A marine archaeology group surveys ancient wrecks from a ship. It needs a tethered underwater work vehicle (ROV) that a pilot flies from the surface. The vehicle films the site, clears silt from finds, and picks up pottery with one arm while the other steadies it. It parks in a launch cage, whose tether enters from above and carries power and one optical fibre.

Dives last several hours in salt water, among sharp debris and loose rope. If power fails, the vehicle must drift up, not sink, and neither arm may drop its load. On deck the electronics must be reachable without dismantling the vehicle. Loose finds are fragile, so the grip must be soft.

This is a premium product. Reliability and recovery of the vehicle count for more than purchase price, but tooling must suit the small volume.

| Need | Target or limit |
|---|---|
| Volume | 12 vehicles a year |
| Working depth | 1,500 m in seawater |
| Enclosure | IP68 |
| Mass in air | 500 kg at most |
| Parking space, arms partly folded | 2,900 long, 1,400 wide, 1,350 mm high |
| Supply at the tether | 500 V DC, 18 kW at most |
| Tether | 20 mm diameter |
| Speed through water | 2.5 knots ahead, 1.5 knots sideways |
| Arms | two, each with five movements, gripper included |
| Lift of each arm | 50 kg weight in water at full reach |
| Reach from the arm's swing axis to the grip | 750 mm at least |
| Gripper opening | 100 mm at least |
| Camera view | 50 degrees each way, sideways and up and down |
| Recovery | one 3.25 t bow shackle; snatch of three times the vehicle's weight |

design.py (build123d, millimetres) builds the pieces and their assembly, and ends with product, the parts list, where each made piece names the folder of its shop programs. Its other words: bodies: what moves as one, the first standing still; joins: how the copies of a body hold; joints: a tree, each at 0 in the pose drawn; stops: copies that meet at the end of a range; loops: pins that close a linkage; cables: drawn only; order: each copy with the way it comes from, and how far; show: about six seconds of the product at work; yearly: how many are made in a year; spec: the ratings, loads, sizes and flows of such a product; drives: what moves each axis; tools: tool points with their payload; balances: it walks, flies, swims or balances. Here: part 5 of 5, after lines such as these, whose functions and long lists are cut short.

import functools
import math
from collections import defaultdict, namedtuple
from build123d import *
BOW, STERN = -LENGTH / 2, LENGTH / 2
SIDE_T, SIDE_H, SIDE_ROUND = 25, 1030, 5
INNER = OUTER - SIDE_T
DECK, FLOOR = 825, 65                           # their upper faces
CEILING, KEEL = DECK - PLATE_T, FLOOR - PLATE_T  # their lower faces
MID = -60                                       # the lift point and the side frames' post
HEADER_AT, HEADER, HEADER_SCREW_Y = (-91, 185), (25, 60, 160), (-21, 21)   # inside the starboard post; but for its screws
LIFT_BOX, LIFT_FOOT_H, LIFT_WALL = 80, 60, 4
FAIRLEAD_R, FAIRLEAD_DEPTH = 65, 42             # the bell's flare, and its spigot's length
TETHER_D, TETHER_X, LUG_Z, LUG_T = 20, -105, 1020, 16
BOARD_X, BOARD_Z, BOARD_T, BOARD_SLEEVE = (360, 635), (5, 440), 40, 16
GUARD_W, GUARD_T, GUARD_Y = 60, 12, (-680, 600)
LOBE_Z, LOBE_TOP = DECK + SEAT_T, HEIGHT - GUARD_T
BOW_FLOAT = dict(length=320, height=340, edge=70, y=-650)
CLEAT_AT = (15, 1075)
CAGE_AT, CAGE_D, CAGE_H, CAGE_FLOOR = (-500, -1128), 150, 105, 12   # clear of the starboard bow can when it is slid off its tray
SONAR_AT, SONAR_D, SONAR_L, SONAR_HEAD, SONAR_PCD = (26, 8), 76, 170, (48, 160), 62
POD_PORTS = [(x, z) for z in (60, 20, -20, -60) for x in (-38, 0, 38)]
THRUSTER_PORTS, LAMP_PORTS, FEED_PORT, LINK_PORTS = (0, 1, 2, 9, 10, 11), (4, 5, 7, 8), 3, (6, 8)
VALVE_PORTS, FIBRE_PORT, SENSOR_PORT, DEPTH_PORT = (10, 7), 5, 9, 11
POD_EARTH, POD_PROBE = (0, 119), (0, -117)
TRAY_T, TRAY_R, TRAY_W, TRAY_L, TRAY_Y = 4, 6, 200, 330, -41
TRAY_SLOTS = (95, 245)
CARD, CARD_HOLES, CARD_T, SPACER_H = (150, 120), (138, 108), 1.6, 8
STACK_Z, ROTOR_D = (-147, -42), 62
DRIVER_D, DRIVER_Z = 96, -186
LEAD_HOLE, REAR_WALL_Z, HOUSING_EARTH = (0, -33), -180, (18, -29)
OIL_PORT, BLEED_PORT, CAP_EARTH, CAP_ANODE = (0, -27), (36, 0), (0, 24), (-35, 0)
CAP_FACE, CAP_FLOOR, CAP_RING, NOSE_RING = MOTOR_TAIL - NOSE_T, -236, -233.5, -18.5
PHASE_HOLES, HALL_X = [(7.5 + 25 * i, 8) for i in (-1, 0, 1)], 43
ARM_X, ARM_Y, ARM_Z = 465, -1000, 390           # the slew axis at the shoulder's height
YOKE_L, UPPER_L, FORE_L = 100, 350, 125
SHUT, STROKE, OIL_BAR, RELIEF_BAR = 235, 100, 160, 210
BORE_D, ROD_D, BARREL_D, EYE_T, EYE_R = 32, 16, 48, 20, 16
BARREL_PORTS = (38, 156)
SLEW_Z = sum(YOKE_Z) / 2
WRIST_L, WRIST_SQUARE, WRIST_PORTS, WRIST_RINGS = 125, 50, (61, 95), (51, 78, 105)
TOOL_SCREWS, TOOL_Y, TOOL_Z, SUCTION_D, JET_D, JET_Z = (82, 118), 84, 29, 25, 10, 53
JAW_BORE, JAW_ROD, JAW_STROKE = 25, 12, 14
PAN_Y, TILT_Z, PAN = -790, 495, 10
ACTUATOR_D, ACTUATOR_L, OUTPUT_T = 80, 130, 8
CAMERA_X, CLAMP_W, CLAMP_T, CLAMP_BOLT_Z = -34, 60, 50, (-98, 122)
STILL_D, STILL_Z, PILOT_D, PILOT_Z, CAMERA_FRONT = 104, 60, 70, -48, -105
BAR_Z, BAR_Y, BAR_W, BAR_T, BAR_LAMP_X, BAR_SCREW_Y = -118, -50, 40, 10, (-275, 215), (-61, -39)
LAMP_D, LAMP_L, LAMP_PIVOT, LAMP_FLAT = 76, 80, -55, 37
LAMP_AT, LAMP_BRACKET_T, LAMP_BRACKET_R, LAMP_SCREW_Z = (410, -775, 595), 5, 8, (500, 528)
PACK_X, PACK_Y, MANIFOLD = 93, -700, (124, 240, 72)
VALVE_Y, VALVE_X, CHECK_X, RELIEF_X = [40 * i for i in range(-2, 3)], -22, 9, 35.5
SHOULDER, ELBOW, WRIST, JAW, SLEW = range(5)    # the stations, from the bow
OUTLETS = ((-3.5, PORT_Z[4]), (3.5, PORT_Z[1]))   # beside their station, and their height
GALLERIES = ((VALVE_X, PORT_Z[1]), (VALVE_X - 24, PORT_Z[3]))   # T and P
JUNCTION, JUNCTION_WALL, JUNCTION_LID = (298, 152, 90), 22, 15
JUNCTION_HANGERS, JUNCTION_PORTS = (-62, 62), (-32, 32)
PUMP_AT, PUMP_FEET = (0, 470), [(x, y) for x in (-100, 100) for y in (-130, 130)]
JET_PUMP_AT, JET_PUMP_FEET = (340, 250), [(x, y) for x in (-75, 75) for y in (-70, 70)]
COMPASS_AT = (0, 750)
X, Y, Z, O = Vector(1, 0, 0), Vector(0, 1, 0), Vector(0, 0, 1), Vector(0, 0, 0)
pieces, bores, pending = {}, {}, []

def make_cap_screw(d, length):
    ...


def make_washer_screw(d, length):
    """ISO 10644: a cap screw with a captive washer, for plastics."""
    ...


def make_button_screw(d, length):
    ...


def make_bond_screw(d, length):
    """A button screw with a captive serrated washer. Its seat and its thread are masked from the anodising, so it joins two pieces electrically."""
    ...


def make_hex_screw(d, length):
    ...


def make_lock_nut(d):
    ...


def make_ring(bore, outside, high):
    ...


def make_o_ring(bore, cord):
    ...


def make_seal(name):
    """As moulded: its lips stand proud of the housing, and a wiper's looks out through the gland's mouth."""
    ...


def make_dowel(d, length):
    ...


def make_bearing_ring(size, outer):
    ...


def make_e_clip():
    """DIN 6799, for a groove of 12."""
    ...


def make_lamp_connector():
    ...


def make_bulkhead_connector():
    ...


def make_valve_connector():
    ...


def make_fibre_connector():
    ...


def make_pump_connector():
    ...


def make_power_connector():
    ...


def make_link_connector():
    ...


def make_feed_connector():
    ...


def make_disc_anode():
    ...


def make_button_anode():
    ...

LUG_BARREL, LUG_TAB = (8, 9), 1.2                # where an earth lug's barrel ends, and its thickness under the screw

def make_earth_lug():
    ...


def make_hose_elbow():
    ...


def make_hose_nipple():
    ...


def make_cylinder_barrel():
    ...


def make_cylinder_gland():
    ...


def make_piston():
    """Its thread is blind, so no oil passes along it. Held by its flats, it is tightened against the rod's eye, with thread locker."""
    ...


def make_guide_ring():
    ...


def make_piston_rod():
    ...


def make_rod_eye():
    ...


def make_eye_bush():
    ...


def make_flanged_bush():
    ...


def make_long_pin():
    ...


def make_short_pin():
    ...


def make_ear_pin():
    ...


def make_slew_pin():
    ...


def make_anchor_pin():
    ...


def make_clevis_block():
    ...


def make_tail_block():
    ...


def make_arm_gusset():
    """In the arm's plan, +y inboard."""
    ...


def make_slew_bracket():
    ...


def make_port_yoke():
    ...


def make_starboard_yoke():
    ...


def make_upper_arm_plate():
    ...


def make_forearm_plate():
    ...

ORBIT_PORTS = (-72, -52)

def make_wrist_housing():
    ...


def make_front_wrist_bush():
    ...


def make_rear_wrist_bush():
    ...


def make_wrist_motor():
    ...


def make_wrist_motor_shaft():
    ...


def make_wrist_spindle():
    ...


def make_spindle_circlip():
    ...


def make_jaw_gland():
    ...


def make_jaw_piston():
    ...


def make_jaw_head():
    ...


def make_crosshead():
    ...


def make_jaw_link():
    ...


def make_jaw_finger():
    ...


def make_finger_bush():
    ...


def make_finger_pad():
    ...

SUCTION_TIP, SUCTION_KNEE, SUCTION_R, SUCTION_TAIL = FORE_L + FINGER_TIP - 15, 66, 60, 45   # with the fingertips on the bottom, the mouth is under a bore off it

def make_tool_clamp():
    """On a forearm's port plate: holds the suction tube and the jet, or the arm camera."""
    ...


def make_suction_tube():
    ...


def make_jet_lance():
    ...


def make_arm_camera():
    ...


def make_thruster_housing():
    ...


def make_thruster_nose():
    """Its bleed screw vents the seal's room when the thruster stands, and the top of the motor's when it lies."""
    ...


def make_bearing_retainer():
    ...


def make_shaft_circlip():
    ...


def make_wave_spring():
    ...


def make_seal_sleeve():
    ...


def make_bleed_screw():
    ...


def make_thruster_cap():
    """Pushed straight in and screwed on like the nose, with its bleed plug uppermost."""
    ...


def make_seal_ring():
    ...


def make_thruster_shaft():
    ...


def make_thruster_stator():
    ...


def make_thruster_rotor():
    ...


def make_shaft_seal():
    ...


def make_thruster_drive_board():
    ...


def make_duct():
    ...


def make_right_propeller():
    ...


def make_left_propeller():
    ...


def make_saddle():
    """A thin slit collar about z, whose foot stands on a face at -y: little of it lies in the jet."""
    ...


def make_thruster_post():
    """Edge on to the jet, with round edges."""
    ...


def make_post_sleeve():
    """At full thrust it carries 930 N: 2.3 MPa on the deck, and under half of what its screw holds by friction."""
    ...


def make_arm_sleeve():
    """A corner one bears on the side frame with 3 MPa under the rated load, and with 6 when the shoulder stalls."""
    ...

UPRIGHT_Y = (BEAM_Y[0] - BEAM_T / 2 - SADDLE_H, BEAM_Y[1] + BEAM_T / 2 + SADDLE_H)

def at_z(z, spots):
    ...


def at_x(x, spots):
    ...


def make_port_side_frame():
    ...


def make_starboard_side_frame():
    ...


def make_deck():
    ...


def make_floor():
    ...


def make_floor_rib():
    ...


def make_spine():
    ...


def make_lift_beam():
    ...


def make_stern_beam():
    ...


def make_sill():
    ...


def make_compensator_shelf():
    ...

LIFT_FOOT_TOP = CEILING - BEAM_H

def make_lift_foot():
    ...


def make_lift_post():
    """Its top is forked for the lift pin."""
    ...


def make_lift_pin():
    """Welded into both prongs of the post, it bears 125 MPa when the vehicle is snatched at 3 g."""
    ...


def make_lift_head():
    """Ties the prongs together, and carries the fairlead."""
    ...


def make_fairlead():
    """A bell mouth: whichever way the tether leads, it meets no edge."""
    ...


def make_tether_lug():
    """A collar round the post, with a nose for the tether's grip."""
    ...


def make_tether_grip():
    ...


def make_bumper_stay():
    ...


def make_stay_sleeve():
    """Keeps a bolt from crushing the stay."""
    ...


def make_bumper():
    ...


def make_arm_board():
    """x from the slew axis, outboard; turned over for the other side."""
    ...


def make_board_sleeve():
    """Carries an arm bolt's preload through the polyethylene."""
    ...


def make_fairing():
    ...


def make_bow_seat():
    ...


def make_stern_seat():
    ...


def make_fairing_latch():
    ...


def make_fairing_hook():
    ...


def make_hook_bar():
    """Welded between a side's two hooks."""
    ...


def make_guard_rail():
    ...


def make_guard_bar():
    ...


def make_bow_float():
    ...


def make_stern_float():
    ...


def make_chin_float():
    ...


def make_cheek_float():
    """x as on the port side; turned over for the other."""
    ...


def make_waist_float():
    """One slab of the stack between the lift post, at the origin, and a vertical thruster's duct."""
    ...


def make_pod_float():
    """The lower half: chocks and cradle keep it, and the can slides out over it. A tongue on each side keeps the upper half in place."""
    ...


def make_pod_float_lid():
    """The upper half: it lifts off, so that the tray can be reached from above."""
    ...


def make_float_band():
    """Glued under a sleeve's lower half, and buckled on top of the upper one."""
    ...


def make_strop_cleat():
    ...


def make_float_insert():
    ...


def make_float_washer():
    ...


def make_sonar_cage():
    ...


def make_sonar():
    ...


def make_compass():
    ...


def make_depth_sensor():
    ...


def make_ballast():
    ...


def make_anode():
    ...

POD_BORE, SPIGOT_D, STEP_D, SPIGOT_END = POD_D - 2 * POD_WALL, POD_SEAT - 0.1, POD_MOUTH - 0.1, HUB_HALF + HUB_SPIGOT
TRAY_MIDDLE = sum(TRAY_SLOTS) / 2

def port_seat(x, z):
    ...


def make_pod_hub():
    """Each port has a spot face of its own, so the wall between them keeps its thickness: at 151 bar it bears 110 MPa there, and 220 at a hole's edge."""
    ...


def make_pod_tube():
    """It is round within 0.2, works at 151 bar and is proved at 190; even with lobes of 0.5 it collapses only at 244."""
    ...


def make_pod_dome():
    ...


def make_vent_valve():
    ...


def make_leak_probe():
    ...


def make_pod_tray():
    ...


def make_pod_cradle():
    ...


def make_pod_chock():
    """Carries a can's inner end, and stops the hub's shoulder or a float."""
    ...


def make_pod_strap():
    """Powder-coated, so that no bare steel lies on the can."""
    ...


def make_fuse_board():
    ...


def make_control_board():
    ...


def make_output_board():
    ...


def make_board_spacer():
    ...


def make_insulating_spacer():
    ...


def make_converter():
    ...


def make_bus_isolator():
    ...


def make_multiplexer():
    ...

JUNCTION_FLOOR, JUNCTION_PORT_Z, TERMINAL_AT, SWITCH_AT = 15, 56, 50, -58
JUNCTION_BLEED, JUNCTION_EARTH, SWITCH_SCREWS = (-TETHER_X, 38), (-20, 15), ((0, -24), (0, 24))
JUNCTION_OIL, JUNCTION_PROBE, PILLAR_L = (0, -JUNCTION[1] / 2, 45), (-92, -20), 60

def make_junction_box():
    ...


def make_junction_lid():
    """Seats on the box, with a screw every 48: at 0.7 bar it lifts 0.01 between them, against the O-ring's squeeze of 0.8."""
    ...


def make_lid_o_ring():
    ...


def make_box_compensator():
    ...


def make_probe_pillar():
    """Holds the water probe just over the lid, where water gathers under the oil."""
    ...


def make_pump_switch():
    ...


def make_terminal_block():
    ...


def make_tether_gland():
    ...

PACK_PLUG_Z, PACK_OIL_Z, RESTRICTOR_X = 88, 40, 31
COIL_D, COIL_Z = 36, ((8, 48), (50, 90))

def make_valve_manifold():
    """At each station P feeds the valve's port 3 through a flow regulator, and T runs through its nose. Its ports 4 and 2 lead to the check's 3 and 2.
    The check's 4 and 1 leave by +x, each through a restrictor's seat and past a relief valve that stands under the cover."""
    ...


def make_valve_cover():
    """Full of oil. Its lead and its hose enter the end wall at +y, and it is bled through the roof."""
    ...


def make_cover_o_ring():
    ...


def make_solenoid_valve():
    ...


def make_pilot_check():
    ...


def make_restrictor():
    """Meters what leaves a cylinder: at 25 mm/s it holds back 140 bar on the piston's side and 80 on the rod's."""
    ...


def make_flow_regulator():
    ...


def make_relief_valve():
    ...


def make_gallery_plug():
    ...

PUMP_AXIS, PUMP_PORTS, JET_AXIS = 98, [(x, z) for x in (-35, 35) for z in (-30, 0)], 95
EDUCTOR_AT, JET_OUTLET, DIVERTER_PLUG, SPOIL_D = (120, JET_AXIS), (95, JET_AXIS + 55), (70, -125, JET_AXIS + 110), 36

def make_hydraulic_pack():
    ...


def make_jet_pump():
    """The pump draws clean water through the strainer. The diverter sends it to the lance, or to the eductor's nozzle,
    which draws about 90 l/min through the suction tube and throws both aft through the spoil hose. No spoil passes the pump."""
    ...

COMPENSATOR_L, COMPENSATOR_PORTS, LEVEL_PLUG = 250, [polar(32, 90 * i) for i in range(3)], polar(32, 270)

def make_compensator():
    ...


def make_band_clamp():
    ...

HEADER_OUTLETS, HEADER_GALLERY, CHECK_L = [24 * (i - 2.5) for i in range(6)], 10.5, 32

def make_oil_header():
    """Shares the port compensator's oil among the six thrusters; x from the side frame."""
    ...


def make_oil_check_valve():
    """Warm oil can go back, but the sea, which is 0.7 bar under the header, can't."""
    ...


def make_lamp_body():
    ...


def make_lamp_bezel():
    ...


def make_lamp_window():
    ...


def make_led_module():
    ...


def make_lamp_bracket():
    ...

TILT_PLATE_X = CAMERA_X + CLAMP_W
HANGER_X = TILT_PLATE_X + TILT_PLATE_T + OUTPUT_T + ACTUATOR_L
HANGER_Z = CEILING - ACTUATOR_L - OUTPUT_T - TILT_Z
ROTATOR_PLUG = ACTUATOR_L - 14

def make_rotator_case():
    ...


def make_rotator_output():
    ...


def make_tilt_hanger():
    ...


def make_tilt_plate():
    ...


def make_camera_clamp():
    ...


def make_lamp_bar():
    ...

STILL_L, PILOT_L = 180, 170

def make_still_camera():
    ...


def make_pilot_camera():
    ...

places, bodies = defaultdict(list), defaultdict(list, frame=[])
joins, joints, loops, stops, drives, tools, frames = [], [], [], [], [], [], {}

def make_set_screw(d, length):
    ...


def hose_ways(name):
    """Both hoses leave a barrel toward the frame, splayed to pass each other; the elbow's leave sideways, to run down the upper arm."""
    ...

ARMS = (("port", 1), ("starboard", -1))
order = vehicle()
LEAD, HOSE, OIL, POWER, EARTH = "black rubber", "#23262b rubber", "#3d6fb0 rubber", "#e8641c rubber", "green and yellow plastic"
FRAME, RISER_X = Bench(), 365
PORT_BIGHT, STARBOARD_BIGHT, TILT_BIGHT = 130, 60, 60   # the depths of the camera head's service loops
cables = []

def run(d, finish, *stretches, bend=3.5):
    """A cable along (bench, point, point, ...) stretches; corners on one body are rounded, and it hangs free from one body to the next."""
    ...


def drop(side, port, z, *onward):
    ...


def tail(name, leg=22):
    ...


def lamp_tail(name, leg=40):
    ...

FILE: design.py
def tether_and_strop():
    run(TETHER_D, "#e6c81e plastic", (FRAME, (-1130, 1250, 1750), (-800, 880, 1270), (-600, 700, 1130), (-345, 395, 1262), (TETHER_X, MID + 170, 1232), (TETHER_X, MID, 1232),
                                      (TETHER_X, MID, LUG_Z), (TETHER_X, MID, LIFT_FOOT_TOP - LIFT_FOOT_H - 13)), bend=FAIRLEAD_R / TETHER_D + 0.5)
    x, z = CLEAT_AT
    face = BOW_FLOAT["y"] - BOW_FLOAT["length"] / 2
    for y, left, low in ((face - 10, -92, 868), (face - 22, -66, 845)):
        run(11, "white nylon", (FRAME, (x + 12, y, low), (x - 30, y, low), (left, y, 915), (x - 38, y, 1005), (x - 38, y, z + 50), (x + 40, y, z + 50), (x + 46, y, 900), (x + 22, y, low + 2)), bend=3.3)
    for y, sag in ((GUARD_Y[1] - 10, 62), (GUARD_Y[1] - 26, 42)):   # a spare strop hangs in two bights from the guard's stern bar
        run(11, "white nylon", (FRAME, (205, y, LOBE_TOP - 3), (165, y, LOBE_TOP - sag), (40, y, LOBE_TOP - 0.6 * sag), (-90, y, LOBE_TOP - 6)), bend=3.3)


def frame_leads():
    box = frames["junction"]
    socket = lambda side, k, leg=50: (box, (side * (JUNCTION[0] / 2 + 50 + leg), JUNCTION_PORTS[k], JUNCTION_PORT_Z), (side * (JUNCTION[0] / 2 + 50), JUNCTION_PORTS[k], JUNCTION_PORT_Z))
    run(14, POWER, drop(1, FEED_PORT, 690), socket(1, 0, 60))
    run(8, POWER, drop(-1, FIBRE_PORT, 690), socket(-1, 0))
    run(12, POWER, (FRAME, (JET_PUMP_AT[0], JET_PUMP_AT[1] + 100, FLOOR + JET_AXIS + 95), (JET_PUMP_AT[0], JET_PUMP_AT[1] + 100, 330), (250, -95, 420)), socket(1, 1, 55))
    run(12, POWER, (FRAME, (0, PUMP_AT[1] + 60, FLOOR + PUMP_AXIS + 110), (0, PUMP_AT[1] + 60, 340), (-250, -95, 420)), socket(-1, 1, 55))
    run(12, LEAD, drop(1, LINK_PORTS[0], 775, (100, 50, 785), (-100, 50, 785)), (FRAME, *drop(-1, LINK_PORTS[1], 775)[:0:-1]))
    run(12, LEAD, drop(1, 2, 660, (494, -110, 545)), tail("port bow thruster"))
    run(12, LEAD, drop(1, 11, 660, (494, 260, 545)), tail("port stern thruster"))
    run(12, LEAD, drop(1, 0, 770, (200, -165, 770), (-400, -165, 770), (-494, -110, 640), (-494, -110, 545)), tail("starboard bow thruster"))
    run(12, LEAD, drop(1, 9, 755, (200, 108, 755), (-400, 108, 755), (-440, 112, 690), (-494, 200, 610), (-494, 260, 545)), tail("starboard stern thruster"))
    run(12, LEAD, drop(1, 1, 520, (110, UPRIGHT_Y[0] + 60, 520)), tail("fore vertical thruster", 70))
    run(12, LEAD, drop(1, 10, 520, (110, UPRIGHT_Y[1] - 30, 520)), tail("aft vertical thruster", 70))
    run(9, LEAD, drop(1, 8, 690, (490, -60, 690), (490, -540, 690), (LAMP_AT[0] + 40, -610, LAMP_AT[2] + 60)), lamp_tail("upper port lamp"))
    run(9, LEAD, drop(1, 7, 722, (440, 20, 722), (440, -190, 722), (-400, -190, 790), (-493, -190, 690), (-493, -540, 690), (-LAMP_AT[0] - 40, -610, LAMP_AT[2] + 60)), lamp_tail("upper starboard lamp"))
    run(8, LEAD, drop(-1, 4, 650, (-430, -140, 690), (-430, -645, 690), (-200, -645, 660), (0, -640, CEILING - ROTATOR_PLUG), (0, PAN_Y + 75, CEILING - ROTATOR_PLUG)))
    sonar = Vector(*CAGE_AT, SIDE_H - SONAR_L - 45) + Vector(SONAR_AT)
    run(8, LEAD, drop(-1, 3, 740, (-470, -60, 715), (-482, -200, 675), (-482, -800, 675), (-482, -868, 690), (sonar.X, sonar.Y, 765), sonar))
    run(8, LEAD, drop(-1, SENSOR_PORT, 700, (-200, 250, 700), (-90, COMPASS_AT[1] - 330, 720), (0, COMPASS_AT[1] - 100, 640), (*COMPASS_AT, 630), (*COMPASS_AT, CEILING - 120)))
    for arm, side in ARMS:   # the level switches' tails are moulded into the compass lead's plug
        level = [(*LEVEL_PLUG, COMPENSATOR_L / 2 + out) for out in (60 + 15 * side, 18)]
        run(5, LEAD, drop(-1, SENSOR_PORT, 360 + 5 * side, (-150, 330, 360 + 5 * side), (side * 15 - 10, 680, 300)), (frames[f"{arm} compensator"], *level))
    for (arm, side), port in zip(ARMS, VALVE_PORTS):
        run(11, LEAD, drop(-1, port, 330, (side * 60, -250, 320)), (frames[f"{arm} cover"], *[(0, MANIFOLD[1] / 2 + out, PACK_PLUG_Z) for out in (130, 50)]))
    diverter = Vector(*JET_PUMP_AT, FLOOR) + Vector(DIVERTER_PLUG)   # its tail is moulded into the port valves' plug
    run(6, LEAD, drop(-1, VALVE_PORTS[0], 440, diverter + Z * 170, diverter))


def head_leads():
    """They are tied under the floats, to the hanger's top and at their plugs. Their bights take up the pan and the tilt, and can't reach the bow thrusters."""
    head, pan, edge = frames["camera tilt"], frames["camera pan"], ACTUATOR_D / 2 + 15
    hanging = lambda x, *onward: (pan, (x, edge, HANGER_Z - 30), *onward)
    port_bight = lambda y, out, back: at_z(698, [(out, y), (out, y - PORT_BIGHT), (back, y - PORT_BIGHT), (back, PAN_Y + 38)])
    starboard_bight = lambda y, x: at_z(690, [(-150, y), (-70, y + STARBOARD_BIGHT), (x, y + STARBOARD_BIGHT), (x, PAN_Y + 115)])
    run(9, LEAD, drop(1, 5, 690, (470, -80, 690), (470, -680, 690), *port_bight(-680, 240, 125)), (pan, (130, edge, HANGER_Z - 8), (130, edge, 50)),
        (head, (BAR_LAMP_X[1] - 50, 62, BAR_Z + LAMP_FLAT)), lamp_tail("lower port lamp", 37))
    run(9, LEAD, drop(1, 4, 705, (385, -22, 705), (452, -100, 690), (452, -700, 679), *port_bight(-700, 255, 95)), (pan, (100, edge, HANGER_Z - 8), (100, edge, 50)),
        (head, (100, 15, BAR_Z - 5), (100, -24, BAR_Z - 5), (BAR_LAMP_X[0] + 66, -24, BAR_Z - 5), (BAR_LAMP_X[0] + 66, 62, BAR_Z + 28)), lamp_tail("lower starboard lamp", 37))
    for port, x, y, long, z in ((0, -475, -690, STILL_L, STILL_Z), (1, -460, -675, PILOT_L, PILOT_Z)):
        end, side, low = CAMERA_FRONT + long + 35, TILT_PLATE_X - 2 + 14 * port, z - TILT_BIGHT
        run(8, LEAD, drop(-1, port, 690 - 12 * port, (x, -110, 690), (x, y, 692), *starboard_bight(y, 25 + 12 * port)), hanging(44 + 12 * port, (44 + 12 * port, edge, 110)),
            (head, *at_x(side, [(62, low + 40), (62, low), (end + 30, low), (end + 30, z)]), (CAMERA_X, end + 30, z), (CAMERA_X, end, z)))
    plug_x = HANGER_X - ROTATOR_PLUG
    run(8, LEAD, drop(-1, 2, 666, (-445, -125, 690), (-445, -660, 692), *starboard_bight(-660, 50)), hanging(70, (70, edge, 110), (plug_x, 105, 60), (plug_x, 105, 0), (plug_x, 75, 0)))


def oil_lines():
    pump, (_, long, _) = frames["pump"], MANIFOLD
    tip = lambda name, k: (frames[f"{name} compensator"], *[(*COMPENSATOR_PORTS[k], COMPENSATOR_L / 2 + out) for out in (18, 55)])
    for arm, side in ARMS:
        pack = frames[f"{arm} valves"]
        for (_, z), (x, gallery) in zip(PUMP_PORTS, GALLERIES[::-1]):
            run(12, OIL, (pump, (side * 35, -218, PUMP_AXIS + z), (side * 35, -300, PUMP_AXIS + z)), (FRAME, (side * (PACK_X + x + 30 * (z == 0)), 60, FLOOR + gallery + 40 * (z == 0)), (side * (PACK_X + x), -200, FLOOR + gallery)),
                (pack, (x, side * (long / 2 + 18), gallery)))
        run(8, OIL, tip("starboard", 1 if side > 0 else 2), (FRAME, (side * 30 - 25, 680, 330), (side * 130, 560, 290), (side * 130, -330, 250)), (frames[f"{arm} cover"], *[(0, long / 2 + out, PACK_OIL_Z) for out in (110, 18)]))
    run(8, OIL, tip("starboard", 0), (FRAME, (-55, 820, 400), (-40, 300, 320)), (pump, (0, -290, PUMP_AXIS + 55), (0, -218, PUMP_AXIS + 55)))
    run(8, OIL, tip("port", 2), (FRAME, (55, 820, 400), (-90, 330, 400), (-330, 0, 410), (HEADER_GALLERY - INNER + 15, -60, 410)), (frames["header"], *[(HEADER_GALLERY, 0, HEADER[2] / 2 + out) for out in (90, 18)]))


def thruster_oil():
    """Each thruster has a hose and a check valve of its own."""
    y, z = HEADER_AT
    ways = {"starboard bow": [(-415, y, 0), (-415, y - 60, 450)], "starboard stern": [(-405, y, 0), (-405, y + 250, 450)],
            "fore vertical": [(-395, y, 0), (-300, y - 60, 420), (-120, UPRIGHT_Y[0] - 20, 560)], "aft vertical": [(-385, y, 0), (-250, y + 120, 420), (-120, UPRIGHT_Y[1] + 20, 560)],
            "port bow": [(-375, y, 0), (-200, y - 20, 205), (330, y - 20, 205), (415, y - 60, 450)], "port stern": [(-365, y, 0), (-200, y + 20, 195), (300, y + 20, 195), (360, y + 60, 330), (405, y + 250, 450)]}
    for (name, ((x, _, _), *onward)), outlet in zip(ways.items(), HEADER_OUTLETS[::-1]):
        run(6, OIL, (frames["header"], (HEADER[0] + CHECK_L, 0, outlet)), (FRAME, (x, y, z + outlet), *onward),
            (frames[f"{name} thruster cap"], (*OIL_PORT, CAP_FACE - (78 if "vertical" in name else 55)), (*OIL_PORT, CAP_FACE - 18)))

def arm_hoses(arm, side):
    """They are clamped to the board and along the links, and cross the shoulder on its axis; the shoulder's and the suction hose hang free from the board."""
    yoke, upper, fore = frames[f"{arm} yoke"], frames[f"{arm} upper arm"], frames[f"{arm} forearm"]
    shoulder = lambda y, j=0: [(-25 - 5 * j, y, 12 - 12 * j), (-5 * j, y, -6 - 12 * j)]

    def valve(k, j, out):
        y, z = PACK_Y + VALVE_Y[k] + side * OUTLETS[j][0], FLOOR + OUTLETS[j][1]
        return [(side * (PACK_X + MANIFOLD[0] / 2 + 18), y, z), (side * out, y, z)]

    def over(k, j):
        """Up behind the board, outside the lamps' swing, and forward over the slew pin."""
        (_, (out, y, _)), z, x = (low := valve(k, j, RISER_X + 12 * j)), 480 - 9 * j, side * ARM_X + (9, -9, -18)[k - 1]
        return (FRAME, *low, (out, y, z + 18 * k), (x, y, z + 18 * k), (x, ARM_Y + 90, z), (x - 25, ARM_Y + 20 + 7 * j, z))

    def port(name, j, leg, *lead_in):
        at, way = Vector(BARREL_D / 2 + 7.8, 0, BARREL_PORTS[j]), hose_ways(name)[j]
        return (frames[f"{arm} {name} cylinder"], *lead_in, at + way * (17 + leg), at + way * 17)

    for j in (0, 1):
        y, slot, z = PACK_Y + VALVE_Y[SLEW], ARM_X - 42 + 10 * j, ARM_Z + SLEW_Z - side * (26 - 52 * j)
        run(6, HOSE, (FRAME, *valve(SLEW, j, RISER_X + 12 * j), (side * (RISER_X + 12 * j), y + 20, 260), (side * 470, y + 50, z), (side * 470, y - 20, z)), port("slew", j, 10))
        run(6, HOSE, (FRAME, *valve(SHOULDER, j, slot), (side * slot, PACK_Y + VALVE_Y[SHOULDER] - 15, 205), (side * slot, BOW - BOARD_T - 20, 205)), port("shoulder", j, 24, (112 - 10 * j, 12 - 24 * j, 280)))
        run(6, HOSE, over(ELBOW, j), (upper, *shoulder(-64, j), (40 + 110 * j, -64, 10 + 25 * j)), port("elbow", j, 47, (5, 64, BARREL_PORTS[j] - 20)))
        for k, y, ends in ((WRIST, -66, [(FORE_L + ORBIT_PORTS[j], y, z) for y, z in ((-66, 88), (0, 88), (0, 40.6))]),
                           (JAW, -75, [(FORE_L + WRIST_PORTS[j], y, -37.8) for y in (-75, -17)])):
            z = 28 - 9 * j
            lead_in = [(ends[0][0] - 50, y, ends[0][2] - 9 * j)] if k == WRIST else [(-5, y, z - 8), (30, y, z + 6), (110, y, z - 20), (ends[0][0] - 45, y, -37.8 - 9 * j)]
            run(6, HOSE, over(k, j), (upper, *shoulder(y - 8, j), (UPPER_L - 70, y, z)), (fore, *lead_in, *ends))
    if side < 0:
        run(6, LEAD, drop(-1, 6, 640, (-420, -200, 660), (-430, -640, 640), (-ARM_X + 25, -700, 500), (-ARM_X + 25, ARM_Y + 60, 490)), (upper, *shoulder(68), (UPPER_L - 110, 68, 30)),
            (fore, (TOOL_SCREWS[0] - 65, TOOL_Y, TOOL_Z), (TOOL_SCREWS[0] - 50, TOOL_Y, TOOL_Z)))
    else:
        (x, z), (jet_x, jet_z) = [(JET_PUMP_AT[0] + dx, FLOOR + dz) for dx, dz in (EDUCTOR_AT, JET_OUTLET)]
        y, knee, end = JET_PUMP_AT[1], SUCTION_KNEE - SUCTION_R, TOOL_Z - SUCTION_R - SUCTION_TAIL
        run(SPOIL_D + 6, HOSE, (FRAME, (x, y + 100, z), (x, STERN - 10, z)))   # it ends open at the stern
        run(28, HOSE, (FRAME, (x, y - 200, z), (x, -80, z), (ARM_X + 8, -300, 196), (ARM_X + 8, BOW - BOARD_T - 10, 196)),
            (yoke, (120, 135, -235), (140, 143, -227)), (fore, (knee, TOOL_Y, end - 20), (knee, TOOL_Y, end)))
        run(13, HOSE, (FRAME, (jet_x, y - 200, jet_z), (jet_x, -60, jet_z), (ARM_X - 18, -300, 230), (ARM_X - 18, -700, 212), (ARM_X - 18, ARM_Y + 55, 212),
                       (ARM_X + 70, ARM_Y - 20, 262)), (upper, (20, 80, 5), (110, 76, 15)), (fore, (knee - 26, TOOL_Y, end), (knee - 26, TOOL_Y, JET_Z), (SUCTION_KNEE, TOOL_Y, JET_Z)), bend=5)


def to_lug(spot, z, rise):
    """The last two points of an earth wire, down into the lug at spot."""
    (x, y), (out, high) = spot, LUG_BARREL
    return (x + out, y, z + high + rise), (x + out, y, z + high)


def inner_wires():
    for name, unit in frames.items():
        if name.endswith("thruster"):
            (x, y), board = LEAD_HOLE, DRIVER_Z - SPACER_H
            run(5.5, POWER, (unit, (x - 1.5, y, STACK_Z[0] - 12), (x - 1.5, y, board)))
            run(2.5, LEAD, (unit, (x + 3, y, STACK_Z[0] - 12), (x + 3, y, board + 3), (HALL_X - 14, 0, board + 3), (HALL_X, 0, board + 1.3)), bend=3.1)
            socket, loop = CAP_FACE + 12, CAP_FLOOR + 12   # the loop is long enough to be plugged in with the cap held aside
            run(5, POWER, (unit, (0, 0, socket), *at_z(loop, [(0, 0), (-31, 0), (-31, -31), (31, -31), (31, 32), (-3, 32)]), (-3, 32, board - CARD_T)), bend=3.1)
            x, y = HOUSING_EARTH[0] - LUG_BARREL[0], HOUSING_EARTH[1]
            run(2.5, EARTH, (unit, (x, y, REAR_WALL_Z - LUG_BARREL[1]), (x, y, loop + 10), (4, -4, loop + 10), (4, -4, socket)), bend=3.1)
            run(2.5, EARTH, (frames[f"{name} cap"], (0, 5, socket), (0, 5, CAP_FLOOR + 18), *to_lug(CAP_EARTH, CAP_FLOOR, 9)), bend=3.1)
        elif name.endswith("lamp"):
            run(4, POWER, (unit, (0, 0, 12 - LAMP_L), (0, 0, -28)))
        elif name.endswith("cover"):
            x, socket, top = VALVE_X * (1 if name.startswith("port") else -1), MANIFOLD[1] / 2 - 12, COIL_Z[1][1] - 6
            out = -math.copysign(1, x)
            for k, y in enumerate(VALVE_Y):
                for z, dz in zip((top, COIL_Z[0][1] - 6), (2, -2)):   # a pair to each coil, through the room over the checks
                    lane = out * (4.5 - 2 * k)
                    run(1.5, POWER, (unit, (lane, socket, PACK_PLUG_Z + dz), (lane, 98, PACK_PLUG_Z + dz), (out * (24 - 3 * k), 93, PACK_PLUG_Z + dz), (out * (24 - 3 * k), y + 2, z), (x + out * COIL_D / 2, y, z)), bend=3.1)
    box = frames["junction"]
    run(12, POWER, (box, (TETHER_X, 0, 13), (TETHER_X, 0, 70), (TERMINAL_AT - 80, 0, 70), (TERMINAL_AT - 55, 0, 45), (TERMINAL_AT - 38, 0, 45)), bend=3.1)
    run(3, EARTH, (box, (TERMINAL_AT - 38, JUNCTION_EARTH[1], 45), *to_lug(JUNCTION_EARTH, JUNCTION_FLOOR, 14)))
    wall, (feed, pumps), switch = JUNCTION[0] / 2 - 12, JUNCTION_PORTS, JUNCTION_FLOOR + 26
    for side in (-1, 1):
        x = TERMINAL_AT + 25 * side
        run(4, POWER, (box, *at_z(JUNCTION_PORT_Z, [(side * wall, feed), (side * 115, feed)]), (x, -44, 45), (x, -20, 45)))
        run(4, POWER, (box, *at_z(JUNCTION_PORT_Z, [(side * wall, pumps), (SWITCH_AT + side * 40, pumps), (SWITCH_AT + side * 12, 12)]), (SWITCH_AT + side * 12, 12, switch)))
    run(4, POWER, (box, (TERMINAL_AT - 38, -12, 30), (SWITCH_AT + 23, -12, 30)))
    run(2, LEAD, (box, *at_z(JUNCTION_PORT_Z, [(-wall, feed + 5), (SWITCH_AT - 24, feed + 5), (SWITCH_AT - 12, -12)]), (SWITCH_AT - 12, -12, switch)))
    (x, y), probe = JUNCTION_PROBE, JUNCTION_FLOOR + PILLAR_L + 2
    run(2, LEAD, (box, (-wall, feed, JUNCTION_PORT_Z + 5), (-120, feed, JUNCTION_PORT_Z + 5), (-120, y, probe), (x - 9, y, probe)), bend=3.1)
    run(2, LEAD, (box, (-wall, feed, JUNCTION_PORT_Z - 5), (-120, feed, JUNCTION_PORT_Z - 5), (-85, -36, 38), (0, -36, 38), (0, -50, JUNCTION_OIL[2]), Vector(JUNCTION_OIL) + Y * 14), bend=3.1)


def pod_wires():
    card = TRAY_Y + SPACER_H + CARD_T
    near, far = [SPIGOT_END + z - 45 for z in TRAY_SLOTS]
    power, control = frames["power pod"], frames["control pod"]

    def top(unit, z):
        """Of what lies on a tray there: the converter, the multiplexer or a board."""
        return TRAY_Y + 55 if unit is power and -far < z < 0 else TRAY_Y + 45 if unit is control and z <= -far else card

    def pin(port, dx=0, dz=0):
        """From the back of a connector into the hub's bore."""
        at = port_seat(*POD_PORTS[port]) + Vector(dx, 12, dz)
        return at, at.X, at.Z

    for unit, lands in ((power, [near] * 4 + [-far] * 2 + [-near] + [-far] * 2 + [far] * 3), (control, [-far, -far, -near, -near, -near, -far, -far, near, -near, -near, far, -near])):
        for k, land in enumerate(lands):
            (at, x, z), high, lane = pin(k), 40 + 7 * (k // 3), 10 * (k - 5.5)
            run(4, POWER, (unit, at, (x, -85, z), (lane, -50, z), (lane, high, z), (lane, high, land), (lane, top(unit, land), land)))
        at, x, z = pin(FEED_PORT if unit is power else FIBRE_PORT, dz=5)
        run(2.5, EARTH, (unit, at, (x, 100, z), (8, 100, 100), (8, 100, SPIGOT_END + 20), *to_lug(POD_EARTH, SPIGOT_END, 11)), bend=3.1)
        for x, ends in ((-59, (near + 20, -near - 20)), (59, (far + 20, -near - 20)), (-50, (-far - 20, -near - 40))):
            run(5, POWER, (unit, (x, top(unit, ends[0]), ends[0]), (x, 75, ends[0]), (x, 75, ends[1]), (x, top(unit, ends[1]), ends[1])))
        probe = lambda x, end: [(x, POD_PROBE[1] + 3, end * (SPIGOT_END + 4)), (x, POD_PROBE[1] + 3, end * (SPIGOT_END + 18)), (x, -102, end * (SPIGOT_END + 18))]
        run(2, LEAD, (unit, *probe(-6.5, 1), *probe(-6.5, -1)[::-1]), bend=3.1)
        at, x, z = pin(LINK_PORTS[0], dz=-5)
        onward = [(19, -102, -100), (19, -102, z - 15), (x, -96, z), at] if unit is power else [(19, -102, -100), (19, 10, -100), (19, 10, -near - 30), (19, card, -near - 30)]
        run(2, LEAD, (unit, *probe(6.5, -1), *onward), bend=3.1)
    for port in (*THRUSTER_PORTS, LINK_PORTS[0]):   # the bus pairs, to the isolator under the tray
        at, x, z = pin(port, dx=-5 if port == LINK_PORTS[0] else 5)
        low, land = -99 if z > 0 else -94, SPIGOT_END + TRAY_MIDDLE + z / 4
        run(2, LEAD, (power, at, (x, low, z), (x, low, SPIGOT_END + 30), (0.8 * x, low, land), (0.8 * x, TRAY_Y - TRAY_T - 28, land)))
    for dx, land in ((-5, near + 40), (5, far + 40)):   # to the pump switch
        at, x, z = pin(FIBRE_PORT, dx=dx)
        run(2, LEAD, (control, at, (x, 20, z), (x, 20, land), (x, card, land)))


tether_and_strop()
frame_leads()
head_leads()
oil_lines()
thruster_oil()
for arm_side in ARMS:
    arm_hoses(*arm_side)
inner_wires()
pod_wires()

if __name__ == "__main__":
    assembly = Compound(children=[
        *[at * make_floor() for at in places["Floor"]],  # Floor
        *[at * make_post_sleeve() for at in places["Post sleeve"]],  # Post sleeve
        *[at * make_sill() for at in places["Sill"]],  # Sill
        *[at * make_washer_screw(8, 40) for at in places["Washer screw M8x40"]],  # Washer screw M8x40
        *[at * make_floor_rib() for at in places["Floor rib"]],  # Floor rib
        *[at * make_washer_screw(8, 45) for at in places["Washer screw M8x45"]],  # Washer screw M8x45
        *[at * make_valve_manifold() for at in places["Valve manifold"]],  # Valve manifold
        *[at * make_pilot_check() for at in places["Pilot check"]],  # Pilot check
        *[at * make_relief_valve() for at in places["Relief valve"]],  # Relief valve
        *[at * make_solenoid_valve() for at in places["Solenoid valve"]],  # Solenoid valve
        *[at * make_restrictor() for at in places["Restrictor"]],  # Restrictor
        *[at * make_hose_nipple() for at in places["Hose nipple"]],  # Hose nipple
        *[at * make_gallery_plug() for at in places["Gallery plug"]],  # Gallery plug
        *[at * make_flow_regulator() for at in places["Flow regulator"]],  # Flow regulator
        *[at * make_disc_anode() for at in places["Disc anode"]],  # Disc anode
        *[at * make_cover_o_ring() for at in places["Cover O-ring"]],  # Cover O-ring
        *[at * make_valve_cover() for at in places["Valve cover"]],  # Valve cover
        *[at * make_valve_connector() for at in places["Valve connector"]],  # Valve connector
        *[at * make_washer_screw(5, 25) for at in places["Washer screw M5x25"]],  # Washer screw M5x25
        *[at * make_washer_screw(8, 35) for at in places["Washer screw M8x35"]],  # Washer screw M8x35
        *[at * make_hydraulic_pack() for at in places["Hydraulic pack"]],  # Hydraulic pack
        *[at * make_jet_pump() for at in places["Jet pump"]],  # Jet pump
        *[at * make_cap_screw(8, 30) for at in places["Cap screw M8x30"]],  # Cap screw M8x30
        *[at * make_ballast() for at in places["Ballast"]],  # Ballast
        *[at * make_cap_screw(8, 70) for at in places["Cap screw M8x70"]],  # Cap screw M8x70
        *[at * make_compensator_shelf() for at in places["Compensator shelf"]],  # Compensator shelf
        *[at * make_button_screw(8, 35) for at in places["Button screw M8x35"]],  # Button screw M8x35
        *[at * make_compensator() for at in places["Compensator"]],  # Compensator
        *[at * make_band_clamp() for at in places["Band clamp"]],  # Band clamp
        *[at * make_cap_screw(6, 16) for at in places["Cap screw M6x16"]],  # Cap screw M6x16
        *[at * make_deck() for at in places["Deck"]],  # Deck
        *[at * make_lift_beam() for at in places["Lift beam"]],  # Lift beam
        *[at * make_stern_beam() for at in places["Stern beam"]],  # Stern beam
        *[at * make_washer_screw(8, 30) for at in places["Washer screw M8x30"]],  # Washer screw M8x30
        *[at * make_anode() for at in places["Anode"]],  # Anode
        *[at * make_thruster_housing() for at in places["Thruster housing"]],  # Thruster housing
        *[at * make_thruster_stator() for at in places["Thruster stator"]],  # Thruster stator
        *[at * make_wave_spring() for at in places["Wave spring"]],  # Wave spring
        *[at * make_thruster_shaft() for at in places["Thruster shaft"]],  # Thruster shaft
        *[at * make_bearing_ring("6204", False) for at in places["Bearing 6204 inner ring"]],  # Bearing 6204 inner ring
        *[at * make_bearing_ring("6204", True) for at in places["Bearing 6204 outer ring"]],  # Bearing 6204 outer ring
        *[at * make_shaft_circlip() for at in places["Shaft circlip"]],  # Shaft circlip
        *[at * make_seal_sleeve() for at in places["Seal sleeve"]],  # Seal sleeve
        *[at * make_thruster_nose() for at in places["Thruster nose"]],  # Thruster nose
        *[at * make_o_ring(94, 2.5) for at in places["O-ring 94x2.5"]],  # O-ring 94x2.5
        *[at * make_bleed_screw() for at in places["Bleed screw"]],  # Bleed screw
        *[at * make_shaft_seal() for at in places["Shaft seal"]],  # Shaft seal
        *[at * make_seal_ring() for at in places["Seal ring"]],  # Seal ring
        *[at * make_bearing_retainer() for at in places["Bearing retainer"]],  # Bearing retainer
        *[at * make_hex_screw(4, 10) for at in places["Hex screw M4x10"]],  # Hex screw M4x10
        *[at * make_thruster_rotor() for at in places["Thruster rotor"]],  # Thruster rotor
        *[at * make_bearing_ring("6202", False) for at in places["Bearing 6202 inner ring"]],  # Bearing 6202 inner ring
        *[at * make_bearing_ring("6202", True) for at in places["Bearing 6202 outer ring"]],  # Bearing 6202 outer ring
        *[at * make_bond_screw(5, 20) for at in places["Bond screw M5x20"]],  # Bond screw M5x20
        *[at * make_duct() for at in places["Duct"]],  # Duct
        *[at * make_washer_screw(5, 35) for at in places["Washer screw M5x35"]],  # Washer screw M5x35
        *[at * make_dowel(6, 40) for at in places["Dowel 6x40"]],  # Dowel 6x40
        *[at * make_right_propeller() for at in places["Right propeller"]],  # Right propeller
        *[at * make_ring(13, 24, 2.5) for at in places["Propeller washer"]],  # Propeller washer
        *[at * make_lock_nut(12) for at in places["Lock nut M12"]],  # Lock nut M12
        *[at * make_earth_lug() for at in places["Earth lug"]],  # Earth lug
        *[at * make_cap_screw(4, 8) for at in places["Cap screw M4x8"]],  # Cap screw M4x8
        *[at * make_insulating_spacer() for at in places["Insulating spacer"]],  # Insulating spacer
        *[at * make_thruster_drive_board() for at in places["Thruster drive board"]],  # Thruster drive board
        *[at * make_cap_screw(3, 6) for at in places["Cap screw M3x6"]],  # Cap screw M3x6
        *[at * make_thruster_cap() for at in places["Thruster cap"]],  # Thruster cap
        *[at * make_power_connector() for at in places["Power connector"]],  # Power connector
        *[at * make_cap_screw(5, 20) for at in places["Cap screw M5x20"]],  # Cap screw M5x20
        *[at * make_saddle() for at in places["Saddle"]],  # Saddle
        *[at * make_set_screw(10, 12) for at in places["Set screw M10x12"]],  # Set screw M10x12
        *[at * make_cap_screw(6, 25) for at in places["Cap screw M6x25"]],  # Cap screw M6x25
        *[at * make_left_propeller() for at in places["Left propeller"]],  # Left propeller
        *[at * make_lift_foot() for at in places["Lift foot"]],  # Lift foot
        *[at * make_lift_post() for at in places["Lift post"]],  # Lift post
        *[at * make_tether_lug() for at in places["Tether lug"]],  # Tether lug
        *[at * make_lift_pin() for at in places["Lift pin"]],  # Lift pin
        *[at * make_lift_head() for at in places["Lift head"]],  # Lift head
        *[at * make_fairlead() for at in places["Fairlead"]],  # Fairlead
        *[at * make_cap_screw(5, 25) for at in places["Cap screw M5x25"]],  # Cap screw M5x25
        *[at * make_tether_grip() for at in places["Tether grip"]],  # Tether grip
        *[at * make_junction_box() for at in places["Junction box"]],  # Junction box
        *[at * make_terminal_block() for at in places["Terminal block"]],  # Terminal block
        *[at * make_cap_screw(4, 12) for at in places["Cap screw M4x12"]],  # Cap screw M4x12
        *[at * make_pump_switch() for at in places["Pump switch"]],  # Pump switch
        *[at * make_tether_gland() for at in places["Tether gland"]],  # Tether gland
        *[at * make_fibre_connector() for at in places["Fibre connector"]],  # Fibre connector
        *[at * make_pump_connector() for at in places["Pump connector"]],  # Pump connector
        *[at * make_feed_connector() for at in places["Feed connector"]],  # Feed connector
        *[at * make_box_compensator() for at in places["Box compensator"]],  # Box compensator
        *[at * make_probe_pillar() for at in places["Probe pillar"]],  # Probe pillar
        *[at * make_leak_probe() for at in places["Leak probe"]],  # Leak probe
        *[at * make_lid_o_ring() for at in places["Lid O-ring"]],  # Lid O-ring
        *[at * make_junction_lid() for at in places["Junction lid"]],  # Junction lid
        *[at * make_washer_screw(6, 30) for at in places["Washer screw M6x30"]],  # Washer screw M6x30
        *[at * make_cap_screw(8, 16) for at in places["Cap screw M8x16"]],  # Cap screw M8x16
        *[at * make_cap_screw(10, 25) for at in places["Cap screw M10x25"]],  # Cap screw M10x25
        *[at * make_rotator_case() for at in places["Rotator case"]],  # Rotator case
        *[at * make_rotator_output() for at in places["Rotator output"]],  # Rotator output
        *[at * make_washer_screw(6, 25) for at in places["Washer screw M6x25"]],  # Washer screw M6x25
        *[at * make_compass() for at in places["Compass"]],  # Compass
        *[at * make_spine() for at in places["Spine"]],  # Spine
        *[at * make_washer_screw(6, 40) for at in places["Washer screw M6x40"]],  # Washer screw M6x40
        *[at * make_bow_seat() for at in places["Bow seat"]],  # Bow seat
        *[at * make_stern_seat() for at in places["Stern seat"]],  # Stern seat
        *[at * make_washer_screw(6, 35) for at in places["Washer screw M6x35"]],  # Washer screw M6x35
        *[at * make_thruster_post() for at in places["Thruster post"]],  # Thruster post
        *[at * make_pod_chock() for at in places["Pod chock"]],  # Pod chock
        *[at * make_washer_screw(6, 80) for at in places["Washer screw M6x80"]],  # Washer screw M6x80
        *[at * make_pod_hub() for at in places["Pod hub"]],  # Pod hub
        *[at * make_lamp_connector() for at in places["Lamp connector"]],  # Lamp connector
        *[at * make_link_connector() for at in places["Link connector"]],  # Link connector
        *[at * make_o_ring(252, 3.5) for at in places["O-ring 252x3.5"]],  # O-ring 252x3.5
        *[at * make_pod_tray() for at in places["Pod tray"]],  # Pod tray
        *[at * make_board_spacer() for at in places["Board spacer"]],  # Board spacer
        *[at * make_fuse_board() for at in places["Fuse board"]],  # Fuse board
        *[at * make_bus_isolator() for at in places["Bus isolator"]],  # Bus isolator
        *[at * make_cap_screw(3, 8) for at in places["Cap screw M3x8"]],  # Cap screw M3x8
        *[at * make_cap_screw(5, 12) for at in places["Cap screw M5x12"]],  # Cap screw M5x12
        *[at * make_pod_tube() for at in places["Pod tube"]],  # Pod tube
        *[at * make_pod_float() for at in places["Pod float"]],  # Pod float
        *[at * make_pod_float_lid() for at in places["Pod float lid"]],  # Pod float lid
        *[at * make_float_band() for at in places["Float band"]],  # Float band
        *[at * make_pod_dome() for at in places["Pod dome"]],  # Pod dome
        *[at * make_vent_valve() for at in places["Vent valve"]],  # Vent valve
        *[at * make_bond_screw(6, 16) for at in places["Bond screw M6x16"]],  # Bond screw M6x16
        *[at * make_converter() for at in places["Converter"]],  # Converter
        *[at * make_output_board() for at in places["Output board"]],  # Output board
        *[at * make_pod_cradle() for at in places["Pod cradle"]],  # Pod cradle
        *[at * make_pod_strap() for at in places["Pod strap"]],  # Pod strap
        *[at * make_button_screw(6, 20) for at in places["Button screw M6x20"]],  # Button screw M6x20
        *[at * make_bulkhead_connector() for at in places["Bulkhead connector"]],  # Bulkhead connector
        *[at * make_depth_sensor() for at in places["Depth sensor"]],  # Depth sensor
        *[at * make_control_board() for at in places["Control board"]],  # Control board
        *[at * make_multiplexer() for at in places["Multiplexer"]],  # Multiplexer
        *[at * make_bow_float() for at in places["Bow float"]],  # Bow float
        *[at * make_float_insert() for at in places["Float insert"]],  # Float insert
        *[at * make_strop_cleat() for at in places["Strop cleat"]],  # Strop cleat
        *[at * make_stern_float() for at in places["Stern float"]],  # Stern float
        *[at * make_waist_float() for at in places["Waist float"]],  # Waist float
        *[at * make_cheek_float() for at in places["Cheek float"]],  # Cheek float
        *[at * make_chin_float() for at in places["Chin float"]],  # Chin float
        *[at * make_float_washer() for at in places["Float washer"]],  # Float washer
        *[at * make_cap_screw(8, 150) for at in places["Cap screw M8x150"]],  # Cap screw M8x150
        *[at * make_cap_screw(8, 120) for at in places["Cap screw M8x120"]],  # Cap screw M8x120
        *[at * make_tilt_hanger() for at in places["Tilt hanger"]],  # Tilt hanger
        *[at * make_cap_screw(5, 16) for at in places["Cap screw M5x16"]],  # Cap screw M5x16
        *[at * make_tilt_plate() for at in places["Tilt plate"]],  # Tilt plate
        *[at * make_lamp_bar() for at in places["Lamp bar"]],  # Lamp bar
        *[at * make_camera_clamp() for at in places["Camera clamp"]],  # Camera clamp
        *[at * make_still_camera() for at in places["Still camera"]],  # Still camera
        *[at * make_pilot_camera() for at in places["Pilot camera"]],  # Pilot camera
        *[at * make_washer_screw(8, 130) for at in places["Washer screw M8x130"]],  # Washer screw M8x130
        *[at * make_lamp_body() for at in places["Lamp body"]],  # Lamp body
        *[at * make_led_module() for at in places["LED module"]],  # LED module
        *[at * make_cap_screw(3, 10) for at in places["Cap screw M3x10"]],  # Cap screw M3x10
        *[at * make_o_ring(59.5, 2.5) for at in places["O-ring 59.5x2.5"]],  # O-ring 59.5x2.5
        *[at * make_lamp_window() for at in places["Lamp window"]],  # Lamp window
        *[at * make_lamp_bezel() for at in places["Lamp bezel"]],  # Lamp bezel
        *[at * make_button_anode() for at in places["Button anode"]],  # Button anode
        *[at * make_cap_screw(8, 25) for at in places["Cap screw M8x25"]],  # Cap screw M8x25
        *[at * make_cap_screw(6, 20) for at in places["Cap screw M6x20"]],  # Cap screw M6x20
        *[at * make_port_side_frame() for at in places["Port side frame"]],  # Port side frame
        *[at * make_arm_sleeve() for at in places["Arm sleeve"]],  # Arm sleeve
        *[at * make_arm_gusset() for at in places["Arm gusset"]],  # Arm gusset
        *[at * make_clevis_block() for at in places["Clevis block"]],  # Clevis block
        *[at * make_cap_screw(8, 35) for at in places["Cap screw M8x35"]],  # Cap screw M8x35
        *[at * make_cylinder_barrel() for at in places["Cylinder barrel"]],  # Cylinder barrel
        *[at * make_eye_bush() for at in places["Eye bush"]],  # Eye bush
        *[at * make_hose_elbow() for at in places["Hose elbow"]],  # Hose elbow
        *[at * make_cylinder_gland() for at in places["Cylinder gland"]],  # Cylinder gland
        *[at * make_o_ring(28, 2.5) for at in places["O-ring 28x2.5"]],  # O-ring 28x2.5
        *[at * make_guide_ring() for at in places["Guide ring"]],  # Guide ring
        *[at * make_seal("Rod seal 16") for at in places["Rod seal 16"]],  # Rod seal 16
        *[at * make_seal("Wiper 16") for at in places["Wiper 16"]],  # Wiper 16
        *[at * make_rod_eye() for at in places["Rod eye"]],  # Rod eye
        *[at * make_piston_rod() for at in places["Piston rod"]],  # Piston rod
        *[at * make_piston() for at in places["Piston"]],  # Piston
        *[at * make_seal("Piston seal 32") for at in places["Piston seal 32"]],  # Piston seal 32
        *[at * make_anchor_pin() for at in places["Anchor pin"]],  # Anchor pin
        *[at * make_e_clip() for at in places["Pin clip"]],  # Pin clip
        *[at * make_cap_screw(10, 35) for at in places["Cap screw M10x35"]],  # Cap screw M10x35
        *[at * make_lamp_bracket() for at in places["Lamp bracket"]],  # Lamp bracket
        *[at * make_cap_screw(8, 20) for at in places["Cap screw M8x20"]],  # Cap screw M8x20
        *[at * make_washer_screw(12, 45) for at in places["Washer screw M12x45"]],  # Washer screw M12x45
        *[at * make_starboard_side_frame() for at in places["Starboard side frame"]],  # Starboard side frame
        *[at * make_oil_header() for at in places["Oil header"]],  # Oil header
        *[at * make_oil_check_valve() for at in places["Oil check valve"]],  # Oil check valve
        *[at * make_arm_board() for at in places["Arm board"]],  # Arm board
        *[at * make_washer_screw(8, 60) for at in places["Washer screw M8x60"]],  # Washer screw M8x60
        *[at * make_board_sleeve() for at in places["Board sleeve"]],  # Board sleeve
        *[at * make_slew_bracket() for at in places["Slew bracket"]],  # Slew bracket
        *[at * make_cap_screw(10, 80) for at in places["Cap screw M10x80"]],  # Cap screw M10x80
        *[at * make_wrist_housing() for at in places["Wrist housing"]],  # Wrist housing
        *[at * make_dowel(8, 16) for at in places["Dowel 8x16"]],  # Dowel 8x16
        *[at * make_seal("Rotary seal 35") for at in places["Rotary seal 35"]],  # Rotary seal 35
        *[at * make_front_wrist_bush() for at in places["Front wrist bush"]],  # Front wrist bush
        *[at * make_rear_wrist_bush() for at in places["Rear wrist bush"]],  # Rear wrist bush
        *[at * make_wrist_spindle() for at in places["Wrist spindle"]],  # Wrist spindle
        *[at * make_spindle_circlip() for at in places["Spindle circlip"]],  # Spindle circlip
        *[at * make_wrist_motor() for at in places["Wrist motor"]],  # Wrist motor
        *[at * make_wrist_motor_shaft() for at in places["Wrist motor shaft"]],  # Wrist motor shaft
        *[at * make_jaw_piston() for at in places["Jaw piston"]],  # Jaw piston
        *[at * make_seal("Piston seal 25") for at in places["Piston seal 25"]],  # Piston seal 25
        *[at * make_jaw_gland() for at in places["Jaw gland"]],  # Jaw gland
        *[at * make_o_ring(21, 2.5) for at in places["O-ring 21x2.5"]],  # O-ring 21x2.5
        *[at * make_seal("Rod seal 12") for at in places["Rod seal 12"]],  # Rod seal 12
        *[at * make_seal("Wiper 12") for at in places["Wiper 12"]],  # Wiper 12
        *[at * make_jaw_head() for at in places["Jaw head"]],  # Jaw head
        *[at * make_crosshead() for at in places["Crosshead"]],  # Crosshead
        *[at * make_jaw_link() for at in places["Jaw link"]],  # Jaw link
        *[at * make_dowel(6, 24) for at in places["Dowel 6x24"]],  # Dowel 6x24
        *[at * make_jaw_finger() for at in places["Jaw finger"]],  # Jaw finger
        *[at * make_finger_bush() for at in places["Finger bush"]],  # Finger bush
        *[at * make_finger_pad() for at in places["Finger pad"]],  # Finger pad
        *[at * make_dowel(5, 24) for at in places["Dowel 5x24"]],  # Dowel 5x24
        *[at * make_dowel(8, 60) for at in places["Dowel 8x60"]],  # Dowel 8x60
        *[at * make_forearm_plate() for at in places["Forearm plate"]],  # Forearm plate
        *[at * make_flanged_bush() for at in places["Flanged bush"]],  # Flanged bush
        *[at * make_tail_block() for at in places["Tail block"]],  # Tail block
        *[at * make_tool_clamp() for at in places["Tool clamp"]],  # Tool clamp
        *[at * make_washer_screw(6, 20) for at in places["Washer screw M6x20"]],  # Washer screw M6x20
        *[at * make_suction_tube() for at in places["Suction tube"]],  # Suction tube
        *[at * make_jet_lance() for at in places["Jet lance"]],  # Jet lance
        *[at * make_set_screw(6, 16) for at in places["Set screw M6x16"]],  # Set screw M6x16
        *[at * make_set_screw(6, 12) for at in places["Set screw M6x12"]],  # Set screw M6x12
        *[at * make_upper_arm_plate() for at in places["Upper arm plate"]],  # Upper arm plate
        *[at * make_port_yoke() for at in places["Port yoke"]],  # Port yoke
        *[at * make_long_pin() for at in places["Long pin"]],  # Long pin
        *[at * make_short_pin() for at in places["Short pin"]],  # Short pin
        *[at * make_slew_pin() for at in places["Slew pin"]],  # Slew pin
        *[at * make_ear_pin() for at in places["Ear pin"]],  # Ear pin
        *[at * make_arm_camera() for at in places["Arm camera"]],  # Arm camera
        *[at * make_starboard_yoke() for at in places["Starboard yoke"]],  # Starboard yoke
        *[at * make_guard_rail() for at in places["Guard rail"]],  # Guard rail
        *[at * make_guard_bar() for at in places["Guard bar"]],  # Guard bar
        *[at * make_fairing() for at in places["Fairing"]],  # Fairing
        *[at * make_fairing_latch() for at in places["Fairing latch"]],  # Fairing latch

        *[at * make_button_screw(5, 16) for at in places["Button screw M5x16"]],  # Button screw M5x16
        *[at * make_lock_nut(5) for at in places["Lock nut M5"]],  # Lock nut M5
        *[at * make_button_screw(6, 25) for at in places["Button screw M6x25"]],  # Button screw M6x25
        *[at * make_lock_nut(6) for at in places["Lock nut M6"]],  # Lock nut M6
        *[at * make_hook_bar() for at in places["Hook bar"]],  # Hook bar
        *[at * make_fairing_hook() for at in places["Fairing hook"]],  # Fairing hook
        *[at * make_bumper() for at in places["Bumper"]],  # Bumper
        *[at * make_bumper_stay() for at in places["Bumper stay"]],  # Bumper stay
        *[at * make_stay_sleeve() for at in places["Stay sleeve"]],  # Stay sleeve
        *[at * make_sonar_cage() for at in places["Sonar cage"]],  # Sonar cage
        *[at * make_sonar() for at in places["Sonar"]],  # Sonar
        *[at * make_washer_screw(5, 20) for at in places["Washer screw M5x20"]],  # Washer screw M5x20
        *[at * make_cap_screw(8, 60) for at in places["Cap screw M8x60"]],  # Cap screw M8x60
    ])

product = {
    "name": "Seaeye Panther XT tethered underwater work ROV",
    "yearly": 12,
    "pieces": {name: entry for name, entry in pieces.items() if places[name]},
    "bodies": bodies, "joins": joins, "joints": joints, "loops": loops, "stops": stops,
    "drives": drives, "tools": tools, "cables": cables, "order": order,
    # It swims. With syntactic floats, oil and cables it weighs 606 kg, floats with 2 kg to spare, and its buoyancy acts about 120 over its weight;
    "balances": True,
    "show": [
        {"light": True, "seconds": 0.5},
        {"move": {d["joint"]: 1080 for d in drives if "thruster" in d["joint"]} | {"pan": -40, "tilt": 20}, "seconds": 1.5},
        {"move": {"port shoulder ram": -50, "port elbow ram": -24, "port slew ram": -23, "port jaw": JAW_STROKE,
                  "starboard shoulder ram": -30, "starboard elbow ram": -38, "starboard slew ram": 29,
                  "starboard jaw": JAW_STROKE, "pan": 10, "tilt": -30}, "seconds": 1.5},
        {"move": {"port wrist": 90, "starboard wrist": -90, "port jaw": 3, "starboard jaw": 0}, "seconds": 1},
        {"move": {d["joint"]: 0 for d in drives if d["joint"].endswith("ram")} | {"pan": 0, "tilt": 0}
         | {d["joint"]: 2160 for d in drives if "thruster" in d["joint"]}, "seconds": 1.5},
    ],
    "spec": {"grams": 500000, "depth_m": 1500, "volts": 500, "watts": 18000, "ip": 68,
             "loads": [{"in": "Cylinder barrel-1", "bar": OIL_BAR}, {"in": "Wrist spindle-1", "bar": OIL_BAR}],
             "flows": [{"of": "hydraulic oil", "bar": OIL_BAR, "in": frames["port elbow cylinder"].point(BARREL_D / 2 + 5, 0, BARREL_PORTS[0]),
                        "out": frames["port elbow cylinder"].point(13, 0, BARREL_PORTS[0])}]},
}
